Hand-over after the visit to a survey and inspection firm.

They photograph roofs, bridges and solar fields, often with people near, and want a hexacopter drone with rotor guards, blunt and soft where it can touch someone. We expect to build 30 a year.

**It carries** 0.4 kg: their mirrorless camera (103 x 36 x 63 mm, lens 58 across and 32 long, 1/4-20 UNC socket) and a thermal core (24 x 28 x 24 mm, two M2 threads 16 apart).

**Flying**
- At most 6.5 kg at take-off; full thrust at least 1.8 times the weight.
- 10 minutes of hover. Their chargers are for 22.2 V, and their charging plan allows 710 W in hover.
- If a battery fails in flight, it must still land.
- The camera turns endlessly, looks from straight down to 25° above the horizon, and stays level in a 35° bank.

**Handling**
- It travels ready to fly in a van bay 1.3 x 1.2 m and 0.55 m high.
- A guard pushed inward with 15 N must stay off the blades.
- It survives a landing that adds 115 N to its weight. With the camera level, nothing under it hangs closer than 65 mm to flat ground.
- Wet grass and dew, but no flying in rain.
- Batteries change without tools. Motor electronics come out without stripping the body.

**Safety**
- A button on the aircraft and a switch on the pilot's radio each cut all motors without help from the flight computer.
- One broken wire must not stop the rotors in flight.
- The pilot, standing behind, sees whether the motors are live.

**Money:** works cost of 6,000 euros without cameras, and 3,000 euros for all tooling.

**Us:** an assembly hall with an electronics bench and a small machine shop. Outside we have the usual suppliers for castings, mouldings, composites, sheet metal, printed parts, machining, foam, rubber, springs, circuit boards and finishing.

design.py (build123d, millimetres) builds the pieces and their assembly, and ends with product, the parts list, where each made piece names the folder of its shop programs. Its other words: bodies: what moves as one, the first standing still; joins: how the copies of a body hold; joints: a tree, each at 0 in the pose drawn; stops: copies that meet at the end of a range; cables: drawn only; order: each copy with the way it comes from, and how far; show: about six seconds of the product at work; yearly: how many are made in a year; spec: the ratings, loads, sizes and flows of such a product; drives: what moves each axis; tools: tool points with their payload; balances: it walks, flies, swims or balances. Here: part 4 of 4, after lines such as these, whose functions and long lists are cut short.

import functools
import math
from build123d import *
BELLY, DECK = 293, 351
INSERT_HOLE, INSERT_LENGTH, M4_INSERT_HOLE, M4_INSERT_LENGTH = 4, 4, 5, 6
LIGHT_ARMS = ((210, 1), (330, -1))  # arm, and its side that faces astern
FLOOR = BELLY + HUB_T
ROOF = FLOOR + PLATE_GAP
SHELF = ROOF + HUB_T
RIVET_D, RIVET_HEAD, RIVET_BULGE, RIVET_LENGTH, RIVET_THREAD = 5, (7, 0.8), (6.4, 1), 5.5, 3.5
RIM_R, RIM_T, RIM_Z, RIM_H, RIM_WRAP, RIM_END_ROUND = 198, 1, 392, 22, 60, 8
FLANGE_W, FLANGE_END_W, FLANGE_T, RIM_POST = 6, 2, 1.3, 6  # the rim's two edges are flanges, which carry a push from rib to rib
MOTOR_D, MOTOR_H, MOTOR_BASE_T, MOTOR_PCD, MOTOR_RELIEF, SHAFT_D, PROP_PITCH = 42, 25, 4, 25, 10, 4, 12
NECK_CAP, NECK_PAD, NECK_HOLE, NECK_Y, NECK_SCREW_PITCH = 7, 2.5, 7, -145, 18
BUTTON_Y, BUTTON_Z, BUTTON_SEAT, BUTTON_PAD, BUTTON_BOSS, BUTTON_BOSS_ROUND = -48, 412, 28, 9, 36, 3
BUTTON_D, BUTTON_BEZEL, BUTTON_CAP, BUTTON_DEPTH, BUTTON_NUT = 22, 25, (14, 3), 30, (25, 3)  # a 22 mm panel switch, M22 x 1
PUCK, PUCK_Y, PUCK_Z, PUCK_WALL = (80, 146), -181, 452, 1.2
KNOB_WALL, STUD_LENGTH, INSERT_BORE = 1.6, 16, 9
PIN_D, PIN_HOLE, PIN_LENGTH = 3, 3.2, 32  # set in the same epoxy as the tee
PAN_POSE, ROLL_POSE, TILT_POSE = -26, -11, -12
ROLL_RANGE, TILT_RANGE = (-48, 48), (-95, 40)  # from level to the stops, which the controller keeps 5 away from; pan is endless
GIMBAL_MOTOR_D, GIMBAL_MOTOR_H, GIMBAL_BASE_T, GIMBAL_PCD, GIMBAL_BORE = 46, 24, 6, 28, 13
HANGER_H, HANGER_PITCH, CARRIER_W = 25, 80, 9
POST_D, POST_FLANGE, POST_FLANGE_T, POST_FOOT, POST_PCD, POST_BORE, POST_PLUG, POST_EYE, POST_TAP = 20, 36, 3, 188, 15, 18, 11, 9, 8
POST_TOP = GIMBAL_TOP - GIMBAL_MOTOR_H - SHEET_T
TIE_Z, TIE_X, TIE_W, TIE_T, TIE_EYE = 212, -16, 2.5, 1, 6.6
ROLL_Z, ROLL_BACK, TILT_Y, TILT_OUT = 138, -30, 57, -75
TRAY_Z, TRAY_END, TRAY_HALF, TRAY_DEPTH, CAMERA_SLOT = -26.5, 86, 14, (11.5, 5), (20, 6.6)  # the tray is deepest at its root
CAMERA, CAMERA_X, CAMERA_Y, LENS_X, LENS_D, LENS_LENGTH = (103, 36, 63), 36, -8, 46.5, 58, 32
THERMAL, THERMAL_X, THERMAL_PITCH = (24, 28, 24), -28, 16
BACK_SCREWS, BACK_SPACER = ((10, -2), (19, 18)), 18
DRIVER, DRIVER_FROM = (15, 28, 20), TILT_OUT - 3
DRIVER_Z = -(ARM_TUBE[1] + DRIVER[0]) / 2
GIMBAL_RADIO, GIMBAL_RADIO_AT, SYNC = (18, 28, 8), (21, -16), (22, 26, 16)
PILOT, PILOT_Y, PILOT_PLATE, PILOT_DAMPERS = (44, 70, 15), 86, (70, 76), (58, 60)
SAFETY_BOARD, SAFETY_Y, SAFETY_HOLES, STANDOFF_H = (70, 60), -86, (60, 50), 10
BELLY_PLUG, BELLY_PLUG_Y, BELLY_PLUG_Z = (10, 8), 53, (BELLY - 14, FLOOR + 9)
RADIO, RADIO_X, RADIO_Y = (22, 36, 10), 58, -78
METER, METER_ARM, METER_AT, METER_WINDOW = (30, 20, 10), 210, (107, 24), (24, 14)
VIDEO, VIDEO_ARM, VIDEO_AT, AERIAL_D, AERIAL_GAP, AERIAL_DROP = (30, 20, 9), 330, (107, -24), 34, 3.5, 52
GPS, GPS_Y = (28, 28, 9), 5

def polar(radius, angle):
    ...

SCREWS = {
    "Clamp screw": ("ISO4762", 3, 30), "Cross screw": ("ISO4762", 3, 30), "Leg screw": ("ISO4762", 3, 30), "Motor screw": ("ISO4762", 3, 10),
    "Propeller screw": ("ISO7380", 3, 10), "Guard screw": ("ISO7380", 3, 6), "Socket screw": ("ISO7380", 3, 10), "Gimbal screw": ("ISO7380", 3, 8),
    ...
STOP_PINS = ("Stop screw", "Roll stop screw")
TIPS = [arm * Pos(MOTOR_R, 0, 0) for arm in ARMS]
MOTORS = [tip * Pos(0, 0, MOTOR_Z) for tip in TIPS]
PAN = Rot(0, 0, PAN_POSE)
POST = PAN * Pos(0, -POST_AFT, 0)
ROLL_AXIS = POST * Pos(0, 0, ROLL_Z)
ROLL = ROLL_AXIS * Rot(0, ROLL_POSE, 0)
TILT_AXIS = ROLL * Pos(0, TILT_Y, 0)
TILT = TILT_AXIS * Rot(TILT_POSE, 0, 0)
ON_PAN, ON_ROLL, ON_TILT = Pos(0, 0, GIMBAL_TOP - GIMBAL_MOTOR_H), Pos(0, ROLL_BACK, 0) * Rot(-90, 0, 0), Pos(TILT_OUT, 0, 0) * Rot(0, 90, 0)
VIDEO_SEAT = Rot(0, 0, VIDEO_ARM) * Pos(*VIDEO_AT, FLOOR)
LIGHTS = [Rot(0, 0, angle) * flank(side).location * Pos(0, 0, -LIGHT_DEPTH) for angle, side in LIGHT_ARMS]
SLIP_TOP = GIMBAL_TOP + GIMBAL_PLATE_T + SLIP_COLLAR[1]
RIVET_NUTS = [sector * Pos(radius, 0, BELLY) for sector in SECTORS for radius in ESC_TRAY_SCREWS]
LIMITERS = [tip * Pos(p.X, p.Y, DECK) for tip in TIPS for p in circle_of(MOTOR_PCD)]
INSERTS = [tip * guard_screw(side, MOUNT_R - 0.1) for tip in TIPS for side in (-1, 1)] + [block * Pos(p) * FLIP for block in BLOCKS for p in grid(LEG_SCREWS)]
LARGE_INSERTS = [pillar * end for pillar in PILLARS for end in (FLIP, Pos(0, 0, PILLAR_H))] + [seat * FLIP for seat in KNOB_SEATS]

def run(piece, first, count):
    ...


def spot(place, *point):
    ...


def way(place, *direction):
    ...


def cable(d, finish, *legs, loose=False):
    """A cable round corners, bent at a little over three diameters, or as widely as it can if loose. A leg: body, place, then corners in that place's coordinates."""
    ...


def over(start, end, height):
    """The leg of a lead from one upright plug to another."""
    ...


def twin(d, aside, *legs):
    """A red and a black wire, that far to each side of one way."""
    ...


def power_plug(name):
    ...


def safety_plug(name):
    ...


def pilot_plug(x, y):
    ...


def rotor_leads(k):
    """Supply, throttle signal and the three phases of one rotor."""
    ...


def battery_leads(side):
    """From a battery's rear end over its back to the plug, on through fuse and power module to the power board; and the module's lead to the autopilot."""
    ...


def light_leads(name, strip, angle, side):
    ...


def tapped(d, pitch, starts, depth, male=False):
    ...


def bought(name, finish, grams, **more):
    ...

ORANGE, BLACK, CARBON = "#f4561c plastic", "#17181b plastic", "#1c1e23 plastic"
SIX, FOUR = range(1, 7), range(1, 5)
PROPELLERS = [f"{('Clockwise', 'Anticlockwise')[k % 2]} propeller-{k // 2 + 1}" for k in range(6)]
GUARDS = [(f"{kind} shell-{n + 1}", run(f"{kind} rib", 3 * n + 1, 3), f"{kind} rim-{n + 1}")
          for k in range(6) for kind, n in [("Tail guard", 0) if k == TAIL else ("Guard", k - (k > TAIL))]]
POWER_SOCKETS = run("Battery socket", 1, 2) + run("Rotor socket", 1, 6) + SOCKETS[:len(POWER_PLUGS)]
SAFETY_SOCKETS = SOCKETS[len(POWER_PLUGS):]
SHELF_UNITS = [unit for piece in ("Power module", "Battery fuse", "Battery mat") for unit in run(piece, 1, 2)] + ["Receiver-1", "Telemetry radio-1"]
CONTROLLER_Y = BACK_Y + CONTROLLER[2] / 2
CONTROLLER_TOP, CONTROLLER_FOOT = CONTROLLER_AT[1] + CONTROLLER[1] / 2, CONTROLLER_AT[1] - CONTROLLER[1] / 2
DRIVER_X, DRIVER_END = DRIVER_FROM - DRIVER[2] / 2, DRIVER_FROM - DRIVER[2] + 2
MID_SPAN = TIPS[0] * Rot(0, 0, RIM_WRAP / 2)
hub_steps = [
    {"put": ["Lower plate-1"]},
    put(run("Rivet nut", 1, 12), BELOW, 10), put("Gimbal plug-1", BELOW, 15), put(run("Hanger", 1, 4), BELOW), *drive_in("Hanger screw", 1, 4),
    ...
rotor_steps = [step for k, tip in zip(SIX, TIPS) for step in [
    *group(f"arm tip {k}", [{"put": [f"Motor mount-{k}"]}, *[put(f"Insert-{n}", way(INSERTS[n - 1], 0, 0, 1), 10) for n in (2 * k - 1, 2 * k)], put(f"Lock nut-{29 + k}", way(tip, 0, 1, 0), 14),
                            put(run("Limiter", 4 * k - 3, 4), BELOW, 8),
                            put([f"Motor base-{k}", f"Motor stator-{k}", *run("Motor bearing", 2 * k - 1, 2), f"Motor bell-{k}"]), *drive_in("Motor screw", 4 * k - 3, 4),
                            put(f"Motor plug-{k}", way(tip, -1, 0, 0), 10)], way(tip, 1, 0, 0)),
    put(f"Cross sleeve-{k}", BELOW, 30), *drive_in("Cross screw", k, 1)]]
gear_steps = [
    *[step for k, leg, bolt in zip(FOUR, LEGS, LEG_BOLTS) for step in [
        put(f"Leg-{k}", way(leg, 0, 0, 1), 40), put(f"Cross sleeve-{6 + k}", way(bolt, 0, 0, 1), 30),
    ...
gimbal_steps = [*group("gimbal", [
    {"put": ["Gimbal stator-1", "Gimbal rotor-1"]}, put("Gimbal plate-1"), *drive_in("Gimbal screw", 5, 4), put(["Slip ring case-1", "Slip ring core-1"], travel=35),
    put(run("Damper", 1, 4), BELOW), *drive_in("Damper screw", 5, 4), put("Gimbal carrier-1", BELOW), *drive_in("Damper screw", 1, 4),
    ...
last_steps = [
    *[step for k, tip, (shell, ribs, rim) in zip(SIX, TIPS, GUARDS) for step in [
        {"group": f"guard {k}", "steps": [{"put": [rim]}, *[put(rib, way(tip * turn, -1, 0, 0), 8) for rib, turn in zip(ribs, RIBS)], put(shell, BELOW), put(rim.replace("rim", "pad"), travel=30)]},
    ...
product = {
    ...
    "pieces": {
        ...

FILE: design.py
        "Motor plug": bought("MR30 three-pole connector 30 A, with its plug", BLACK, 3),
        "Rotor socket": bought("XT30 upright board connector 30 A, with its plug", "yellow plastic", 2),
        "Two-pin socket": bought("JST PH connector, 2 pins, with its plug", "white plastic", 0.3),
        "Four-pin socket": bought("JST PH connector, 4 pins, with its plug", "white plastic", 0.5),
        "Five-pin socket": bought("JST PH connector, 5 pins, with its plug", "white plastic", 0.6),
        "Six-pin socket": bought("JST PH connector, 6 pins, with its plug", "white plastic", 0.7),
        "Seven-pin socket": bought("JST PH connector, 7 pins, with its plug", "white plastic", 0.8),
        "Ten-pin socket": bought("JST PH connector, 10 pins, with its plug", "white plastic", 1.2),
        "Standoff": bought("hexagon standoff M3 x 10, aluminium, tapped through", "aluminium", 0.5, threads=tapped(3, 0.5, [(0, 0, 0)], STANDOFF_H)),
        "Hanger": bought("hexagon standoff M3 x 25, aluminium, tapped through", "black paint", 1.3, threads=tapped(3, 0.5, [(0, 0, 0)], HANGER_H)),
        "Limiter": bought("knurled heat-set compression limiter for M3, flanged, aluminium, 4.5 x 6", "aluminium", 0.2),
        "Cross sleeve": bought("aluminium spacer 4.5 x 3.2 x 25", "aluminium", 0.55),
        "Rivet nut": bought("blind rivet nut M3, aluminium, flat head, grip 0.5 to 1.5", "aluminium", 0.3, set=True, threads=tapped(3, 0.5, [(0, 0, RIVET_LENGTH)], -RIVET_THREAD)),
        "Grommet": bought("rubber grommet for a hole of 12, bore 9.5", "black rubber", 0.3, material="rubber"),
        "Cable tie": bought("nylon cable tie 2.5 x 100", BLACK, 0.3, material="PA6", flexible=True),
        "Knob washer": bought("EPDM rubber washer 9 x 3.8 x 1.2", "black rubber", 0.1, material="rubber"),
        "Board spacer": bought("nylon spacer 6 x 3.2 x 5", BLACK, 0.1),
        "Stop sleeve": bought("nylon spacer 6 x 3.2 x 27", BLACK, 0.6),
        "Roll stop sleeve": bought("nylon spacer 8 x 4.3 x 27", BLACK, 1.1),
        "Plate spacer": {"bought": f"STANDOFF M3x{BACK_SPACER}"},
        "Clinch nut": {"bought": "CLINCH M3"},
        "Knob stud": {"bought": f"ISO4026 M4x{STUD_LENGTH}", "finish": "stainless steel"},
        "Skid pin": {"bought": f"ISO2338 {PIN_D}x{PIN_LENGTH}"},
        "Lock nut": {"bought": "ISO10511 M3"},
        "Roll stop nut": {"bought": "ISO10511 M4"},
        "Insert": {"bought": f"INSERT M3x{INSERT_LENGTH}"},
        "Large insert": {"bought": f"INSERT M4x{M4_INSERT_LENGTH}"},
        **{name: {"bought": f"{kind} {'' if kind == 'TAPPING' else 'M'}{d}x{length}", "finish": "stainless steel" if name in ("Propeller screw", "Controller screw") else "blackened stainless steel"}
           for name, (kind, d, length) in SCREWS.items() if name not in STOP_PINS},
        # The stop pins are high-tensile screws, in black zinc flake.
        **{name: {"bought": f"{kind} M{d}x{length} 12.9", "finish": "blackened steel"} for name, (kind, d, length) in SCREWS.items() if name in STOP_PINS},
    },
    "bodies": {
        "frame": ["Frame-1"],
        **{f"rotor {k}": [f"Motor bell-{k}", PROPELLERS[k - 1], f"Propeller washer-{k}", *run("Propeller screw", 2 * k - 1, 2)] for k in SIX},
        "pan link": ["Gimbal stator-1", "Slip ring core-1", "Pan plate-1", "Gimbal post-1", "Cable tie-1", "Pan arm-1", "Gimbal stator-2", "Controller plate-1", "Gimbal controller-1", "Gimbal receiver-1",
                     *run("Gimbal screw", 1, 4), *run("Gimbal screw", 9, 7), *run("Clinch nut", 1, 3), *run("Post screw", 1, 4), *run("Plate spacer", 1, 2),
                     *run("Plate screw", 1, 2), *run("Controller screw", 1, 2), "Roll stop sleeve-1", "Roll stop screw-1", "Roll stop nut-1"],
        "roll link": ["Gimbal rotor-2", "Roll arm-1", "Gimbal stator-3", "Tilt driver-1", "Grommet-1", *run("Arm screw", 1, 8), "Stop sleeve-1", "Stop screw-1", "Lock nut-29"],
        "tilt link": ["Gimbal rotor-3", "Cradle-1", "Camera-1", "Camera screw-1", "Thermal core-1", "Sensor unit-1", "Grommet-2", *run("Cradle screw", 1, 4), *run("Core screw", 1, 2)],
    },
    "joins": [
        # The frame isn't bonded: it lies on the upper plate, and the six mounts grip its tips. Foam is bonded with contact adhesive, nylon with epoxy.
        *[[piece, "Frame-1", "glue"] for piece in run("Arm cover", 1, 6) + run("Light strip", 1, 2)],
        # A clamp's screws are drawn to 0.2 N m above the drag of their lock nuts.
        *[[f"Spar clamp-{n + 1}", f"Spar-{n // 2 + 1}", "clamp"] for n in range(12)],
        # A spar comes out of the hub's clamps with its motor mount, and a leg comes off with its socket.
        *[[f"{piece}-{k + skip}", f"{socket}-{k}", "glue"] for tube, socket, numbers, first in (("Spar", "Motor mount", SIX, 0), ("Leg", "Leg socket", FOUR, 6))
          for k in numbers for piece, skip in ((tube, 0), ("Cross sleeve", first))],
        *[[piece, "Upper plate-1", "glue"] for piece in run("Leg block", 1, 4) + run("Nut saddle", 1, 12)],
        # The knurled inserts and limiters are melted in
        *[[f"Insert-{n + 1}", f"Motor mount-{n // 2 + 1}" if n < 12 else f"Leg block-{n // 4 - 2}", "press"] for n in range(len(INSERTS))],
        *[[f"Large insert-{n + 1}", f"Pillar-{n // 2 + 1}" if n < 8 else f"Knob-{n - 7}", "press"] for n in range(len(LARGE_INSERTS))],
        *[[f"Limiter-{n + 1}", f"Motor mount-{n // 4 + 1}", "press"] for n in range(len(LIMITERS))],
        *[[nut, "Lower plate-1", "crimp"] for nut in run("Rivet nut", 1, len(RIVET_NUTS))],
        *[[piece, sheet, "press"] for pieces, sheet in ((run("Clinch nut", 1, 3), "Pan plate-1"), (run("Plate spacer", 1, 2), "Pan arm-1")) for piece in pieces],
        *[join for k in FOUR for skid in [f"Skid-{(k + 1) // 2}"] for join in (
            [f"Skid tee-{k}", f"Leg-{k}", "glue"], [f"Skid tee-{k}", skid, "glue"], [f"Skid pin-{k}", f"Skid tee-{k}", "glue"], [f"Skid pad-{k}", skid, "press"], [f"Skid cap-{k}", skid, "glue"])],
        *[[rib, piece, "glue"] for shell, ribs, rim in GUARDS for rib in ribs for piece in (shell, rim)],
        *[[rim.replace("rim", "pad"), rim, "glue"] for shell, ribs, rim in GUARDS],
        *[[f"Leg wrap-{k}", f"Leg-{k}", "glue"] for k in FOUR], *[[f"Skid wrap-{k}", f"Skid-{k}", "glue"] for k in (1, 2)],
        *[[socket, "Power board-1", "solder"] for socket in POWER_SOCKETS],
        *[[socket, "Safety board-1", "solder"] for socket in SAFETY_SOCKETS],
        # The straps stay in the upper plate; they close by hook and loop, and open for each change of battery
        *[[f"Battery strap-{k}", piece, "tie"] for k in (1, 2) for piece in (f"Battery-{k}", "Upper plate-1")],
        # Each pair of battery plugs lies on its pack by a patch of hook-and-loop tape, and lifts off on its slack leads to be parted with both hands
        *[[f"Battery plug-{k}", f"Battery-{k}", "glue"] for k in (1, 2)],
        ["Grommet-1", "Roll arm-1", "snap"], ["Grommet-2", "Cradle-1", "snap"], ["Gimbal plug-1", "Lower plate-1", "snap"], ["Cable tie-1", "Gimbal post-1", "tie"],
        *[[ball, plate, "snap"] for ball in run("Autopilot damper", 1, 4) for plate in ("Upper plate-1", "Autopilot plate-1")],
        # The slip ring is bedded in silicone at both ends, which forgives its run-out.
        ["Slip ring case-1", "Gimbal plate-1", "glue"], ["Slip ring core-1", "Pan plate-1", "glue"],
        # Small units, mats and light strips stick by adhesive tape and peel off
        *[[f"Motor plug-{k}", f"Motor mount-{k}", "glue"] for k in SIX],
        *[[f"Speed controller-{k}", f"Speed controller tray-{k}", "glue"] for k in SIX],
        *[[unit, "Lower plate-1", "glue"] for unit in ("Video sender-1", "Hour meter-1")],
        *[[unit, "Upper plate-1", "glue"] for unit in SHELF_UNITS],
        ["Autopilot-1", "Autopilot plate-1", "glue"], ["GPS module-1", "GPS base-1", "glue"],
        ["Gimbal receiver-1", "Pan arm-1", "glue"], ["Tilt driver-1", "Roll arm-1", "glue"], ["Sensor unit-1", "Thermal core-1", "glue"],
    ],
    "joints": [
        *[{"name": f"rotor {k}", "type": "hinge", "on": "frame", "moves": f"rotor {k}", "at": spot(motor, 0, 0, MOTOR_H / 2), "axis": [0, 0, 1]} for k, motor in zip(SIX, MOTORS)],
        {"name": "pan", "type": "hinge", "on": "frame", "moves": "pan link", "at": spot(ON_PAN, 0, 0, GIMBAL_MOTOR_H / 2), "axis": [0, 0, 1]},
        {"name": "roll", "type": "hinge", "on": "pan link", "moves": "roll link", "at": spot(ROLL * ON_ROLL, 0, 0, GIMBAL_MOTOR_H / 2), "axis": way(PAN, 0, 1, 0), "range": [end - ROLL_POSE for end in ROLL_RANGE]},
        {"name": "tilt", "type": "hinge", "on": "roll link", "moves": "tilt link", "at": spot(TILT * ON_TILT, 0, 0, GIMBAL_MOTOR_H / 2), "axis": way(ROLL, 1, 0, 0), "range": [end - TILT_POSE for end in TILT_RANGE]},
    ],
    "stops": [{"joint": joint, "at": end - pose, "between": [arm, sleeve]}
              for joint, ends, pose, arm, sleeve in (("roll", ROLL_RANGE, ROLL_POSE, "Roll arm-1", "Roll stop sleeve-1"), ("tilt", TILT_RANGE, TILT_POSE, "Cradle-1", "Stop sleeve-1")) for end in ends],
    # A 400 rpm/V motor gives 0.024 N m an ampere: 0.17 N m in hover at 5,200 rpm, and 0.37 N m at 16 A, where the propeller turns 7,500 rpm and lifts 20 N.
    # Six lift 2.1 times the weight. A gimbal motor takes 8 W at 0.2 N m and 18 W at 0.3; its speed is the controller's limit.
    "drives": [
        *[{"joint": f"rotor {k}", "by": [f"Motor stator-{k}", f"Motor bell-{k}"], "rated": 0.25, "peak": 0.37, "speed": 45000, "brake": False} for k in SIX],
        *[{"joint": joint, "by": by, "rated": 0.2, "peak": 0.3, "speed": 90, "brake": False} for joint, by in (
            ("pan", ["Gimbal rotor-1", "Gimbal stator-1"]), ("roll", ["Gimbal stator-2", "Gimbal rotor-2"]), ("tilt", ["Gimbal stator-3", "Gimbal rotor-3"]))],
    ],
    "tools": [{"on": "Cradle-1", "at": spot(TILT, CAMERA_X, 0, 0), "payload_kg": 0.4}],
    "balances": True,
    # 22.2 V, 32 A in hover and 99 A at most: two batteries, each through its plug, a 60 A fuse and its power module to the power board.
    # 22.2 V for the drives: a switch of four transistors on the power board, in two halves. It is off until the safety board drives RUN, and then holds itself on;
    #   it opens when 5 mA or more are driven into both its STOP lines, each through an optocoupler.
    #   Six XT30 leads of 16 A, each behind a 25 A fuse, feed the 40 A speed controllers; three phase wires go on from each, by a plug at the arm's tip, to its motor, which has no brake or encoder.
    #   A 3 A fuse feeds the gimbal controller, by the plug in the belly and the slip ring in the pan shaft.
    #   It drives the pan and roll motors and reads their encoders; the tilt driver serves the tilt motor and, through its shaft, the sensor unit and cameras.
    # 12 V, 2 A: a fused converter behind the switch feeds video sender and light strips, which so show outside that the drives are live.
    # 5 V, 3 A twice: the power modules feed the autopilot, and it feeds GPS, receiver and telemetry radio by their signal leads.
    # 5 V, 1 A: a fused converter on the power board feeds the safety board and its hour meter; the receiver's lead is the board's second supply.
    # The stop: the arming button, when it is out, or the watchdog, on the kill channel that comes straight from the receiver, takes the power off all nine drives.
    #   RUN passes the button's other contact, so an unplugged button can't arm. The watchdog reads both contacts, both STOP lines, all six throttles and the autopilot's "landed" line.
    #   The throttles cross the safety board through resistors alone. A broken lead sounds the buzzer; like a dead watchdog it forbids the start, in flight makes the autopilot land, and stops no rotor.
    # Red and black pairs carry power; the other leads, but for the motors' own phase wires, are sleeves with all the cores of their unit.
    "cables": [
        *[lead for k in range(6) for lead in rotor_leads(k)],
        *[lead for side in (-1, 1) for lead in battery_leads(side)],
        cable(3, "red plastic", ("frame", Location(), power_plug("safety"), (*power_plug("safety")[:2], DECK - 3), (safety_plug("power")[0], -54, DECK - 3), (*safety_plug("power")[:2], DECK - 3), safety_plug("power"))),
        cable(2, "black rubber", over((RADIO_X - 2, RADIO_Y - 12, SHELF + RADIO[2]), safety_plug("receiver"), DECK - 2)),
        cable(3.5, "grey plastic", over(pilot_plug(0, -28), safety_plug("autopilot"), DECK + 26)),
        *twin(1.3, (0.5, 0.5, 0.5), ("frame", Location(), safety_plug("meter"), (*safety_plug("meter")[:2], DECK + 2)),
              ("frame", Rot(0, 0, METER_ARM), (48, 2, DECK + 2), (48, 2, ROOF - 5), (62, 22, ROOF - 6), (80, 22, FLOOR + METER[2] / 2), (METER_AT[0] - METER[0] / 2, 22, FLOOR + METER[2] / 2))),
        cable(2, "black rubber", over((RADIO_X - 4, RADIO_Y, SHELF + RADIO[2]), pilot_plug(14, 4), DECK + 22)),
        cable(2, "black rubber", over((4 - RADIO_X, RADIO_Y, SHELF + RADIO[2]), pilot_plug(-14, 4), DECK + 24)),
        # The leads of button and GPS are long enough to lift the canopy and unplug them.
        cable(2.5, "black rubber", ("frame", Location(), safety_plug("button"), (*safety_plug("button")[:2], DECK + 12), (70, -40, DECK + 18), (70, 30, DECK + 22),
                                    (44, 30, DECK + 30), (36, BUTTON_Y, BUTTON_Z - BUTTON_DEPTH + 3), (BUTTON_D / 2, BUTTON_Y, BUTTON_Z - BUTTON_DEPTH + 3))),
        cable(3, "black rubber", ("frame", Location(), (0, PUCK_Y + GPS_Y + GPS[1] / 2, PUCK_Z - 3), (0, NECK_Y, PUCK_Z - 3), (0, NECK_Y, 430), (0, -112, 400), (-20, -72, DECK + 32), (-20, 0, DECK + 32), (8, PILOT_Y + 20, DECK + 32), pilot_plug(8, 20))),
        *[lead for name, strip, arm in zip(("left light", "right light"), LIGHTS, LIGHT_ARMS) for lead in light_leads(name, strip, *arm)],
        cable(2, "yellow plastic", ("frame", Location(), power_plug("video"), (*power_plug("video")[:2], SHELF + 8)), ("frame", Rot(0, 0, VIDEO_ARM), (26, 0, SHELF + 8), (48, -2, ROOF - 3), (62, -22, ROOF - 6), (78, -24, FLOOR + 7)), ("frame", VIDEO_SEAT, (-VIDEO[0] / 2, 0, 5))),
        # The gimbal's loom: to the plug in the belly, on to the slip ring, and from its core down beside the post
        cable(3, "black rubber", over(power_plug("gimbal"), (0, BELLY_PLUG_Y + 2, BELLY_PLUG_Z[1]), SHELF + 4)),
        cable(3, "black rubber", ("frame", Location(), (0, BELLY_PLUG_Y, BELLY_PLUG_Z[0]), (0, BELLY_PLUG_Y, BELLY - 24), (20, BELLY_PLUG_Y, BELLY - 24), (20, BELLY_PLUG_Y, BELLY - 4.5),
                                  (9, 24, BELLY - 4.5), (4.5, 12, BELLY + 1), (0, 0, BELLY + 1), (0, 0, SLIP_TOP))),
        cable(3, "black rubber", ("pan link", PAN, (0, 0, POST_TOP), (0, 0, POST_TOP - 10)),
              ("pan link", POST, (TIE_X + 1.5, 0, TIE_Z + 18), (TIE_X + 1.5, 0, POST_FOOT + 7), (-10, CONTROLLER_Y, POST_FOOT + 7), (-10, CONTROLLER_Y, ROLL_Z + CONTROLLER_TOP))),
        cable(2.5, "black rubber", ("pan link", PAN, (-GIMBAL_MOTOR_D / 2, 0, 259), (-56, 0, 258), (-94, -4, 232), (-78, -22, 226), (-62, -10, 246)),
              ("pan link", POST, (TIE_X - 1.5, 0, TIE_Z + 26), (TIE_X - 1.5, 0, TIE_Z + 2), (TIE_X - 1.5, 0, TIE_Z - 2), (TIE_X - 1.5, 0, POST_FOOT + 6), (-20, CONTROLLER_Y, POST_FOOT + 5)),
              ("pan link", ROLL_AXIS, (-20, CONTROLLER_Y, CONTROLLER_TOP))),
        cable(2.5, "black rubber", ("pan link", ROLL_AXIS, (24, CONTROLLER_Y, CONTROLLER_FOOT), (24, CONTROLLER_Y, -52), (2, ROLL_BACK + 3, -52), (0, ROLL_BACK + 3, -GIMBAL_MOTOR_D / 2)), loose=True),
        cable(2, "black rubber", ("pan link", POST, (27, GIMBAL_RADIO_AT[1] - GIMBAL_RADIO[1] / 2, POST_FOOT + 4), (27, CONTROLLER_Y, POST_FOOT + 4), (27, CONTROLLER_Y, ROLL_Z + CONTROLLER_TOP))),
        cable(2.5, "black rubber", ("pan link", ROLL_AXIS, (2, CONTROLLER_Y, CONTROLLER_FOOT), (0, CONTROLLER_Y, -62), (-20, -38, -62), (-26, -22, -44)),
              ("roll link", TILT_AXIS, (-56, -36, -50), (DRIVER_X + 6, -4, -48), (DRIVER_X + 6, 0, DRIVER_Z - DRIVER[0] / 2)), loose=True),
        cable(2, "black rubber", ("roll link", TILT_AXIS, (DRIVER_X + 3, DRIVER[1] / 2, DRIVER_Z), (DRIVER_X + 3, 34, DRIVER_Z - 4), (TILT_OUT + 3, 34, DRIVER_Z - 4),
                                  (TILT_OUT + 3, *tuple(polar(GIMBAL_MOTOR_D / 2, -40))[:2])), loose=True),
        cable(2.5, "black rubber", ("roll link", TILT_AXIS, (DRIVER_END, 0, DRIVER_Z + DRIVER[0] / 2), (DRIVER_END, 0, 0)), ("tilt link", TILT, (THERMAL_X - SYNC[0] / 2, 0, 0))),
        cable(2, "black rubber", ("tilt link", TILT, (THERMAL_X - 2, 2, TRAY_Z + THERMAL[2] + SYNC[2]), (THERMAL_X - 2, 2, 22), (CAMERA_X - CAMERA[0] / 2, 2, 22))),
        cable(1.5, "black rubber", ("tilt link", TILT * Pos(THERMAL_X, 0, TRAY_Z), (0, -SYNC[1] / 2, THERMAL[2] + 6), (0, -20, THERMAL[2] + 6), (0, -20, THERMAL[2] / 2), (0, -THERMAL[1] / 2, THERMAL[2] / 2))),
    ],
    "order": hub_steps + rotor_steps + gear_steps + gimbal_steps + last_steps,
    "show": [
        {"move": {**{f"rotor {k}": (-1) ** k * 900 for k in SIX}, "roll": -ROLL_POSE, "pan": -PAN_POSE}, "seconds": 1.5, "steady": True},
        {"move": {**{f"rotor {k}": (-1) ** k * 2160 for k in SIX}, "tilt": -75, "roll": 35}, "seconds": 1.5, "steady": True},
        {"move": {**{f"rotor {k}": (-1) ** k * 3840 for k in SIX}, "pan": 200, "tilt": -20, "roll": -15}, "seconds": 2, "steady": True},
        {"move": {**{f"rotor {k}": (-1) ** k * 5040 for k in SIX}, "pan": 0, "tilt": 0, "roll": 0}, "seconds": 1.5, "steady": True},
    ],
    # The loads: a rotor's full thrust, what a landing at 3 g adds to the weight, and a push on a guard, at a rib and midway between two.
    "spec": {"grams": 5000, "size": [1070, 1172, 465], "volts": 22.2, "watts": 710,
             "loads": [{"on": "Motor base-1", "newtons": 20, "way": [0, 0, 1]}, {"on": "Upper plate-1", "newtons": 115, "way": [0, 0, -1]},
                       {"on": "Guard rib-2", "newtons": 15, "way": [0, -1, 0], "at": spot(TIPS[0], RIM_R, 0, RIM_Z)},
                       {"on": "Guard rim-1", "newtons": 15, "way": way(MID_SPAN, -1, 0, 0), "at": spot(MID_SPAN, RIM_R, 0, RIM_Z - (RIM_H - FLANGE_T) / 2)}]},
}
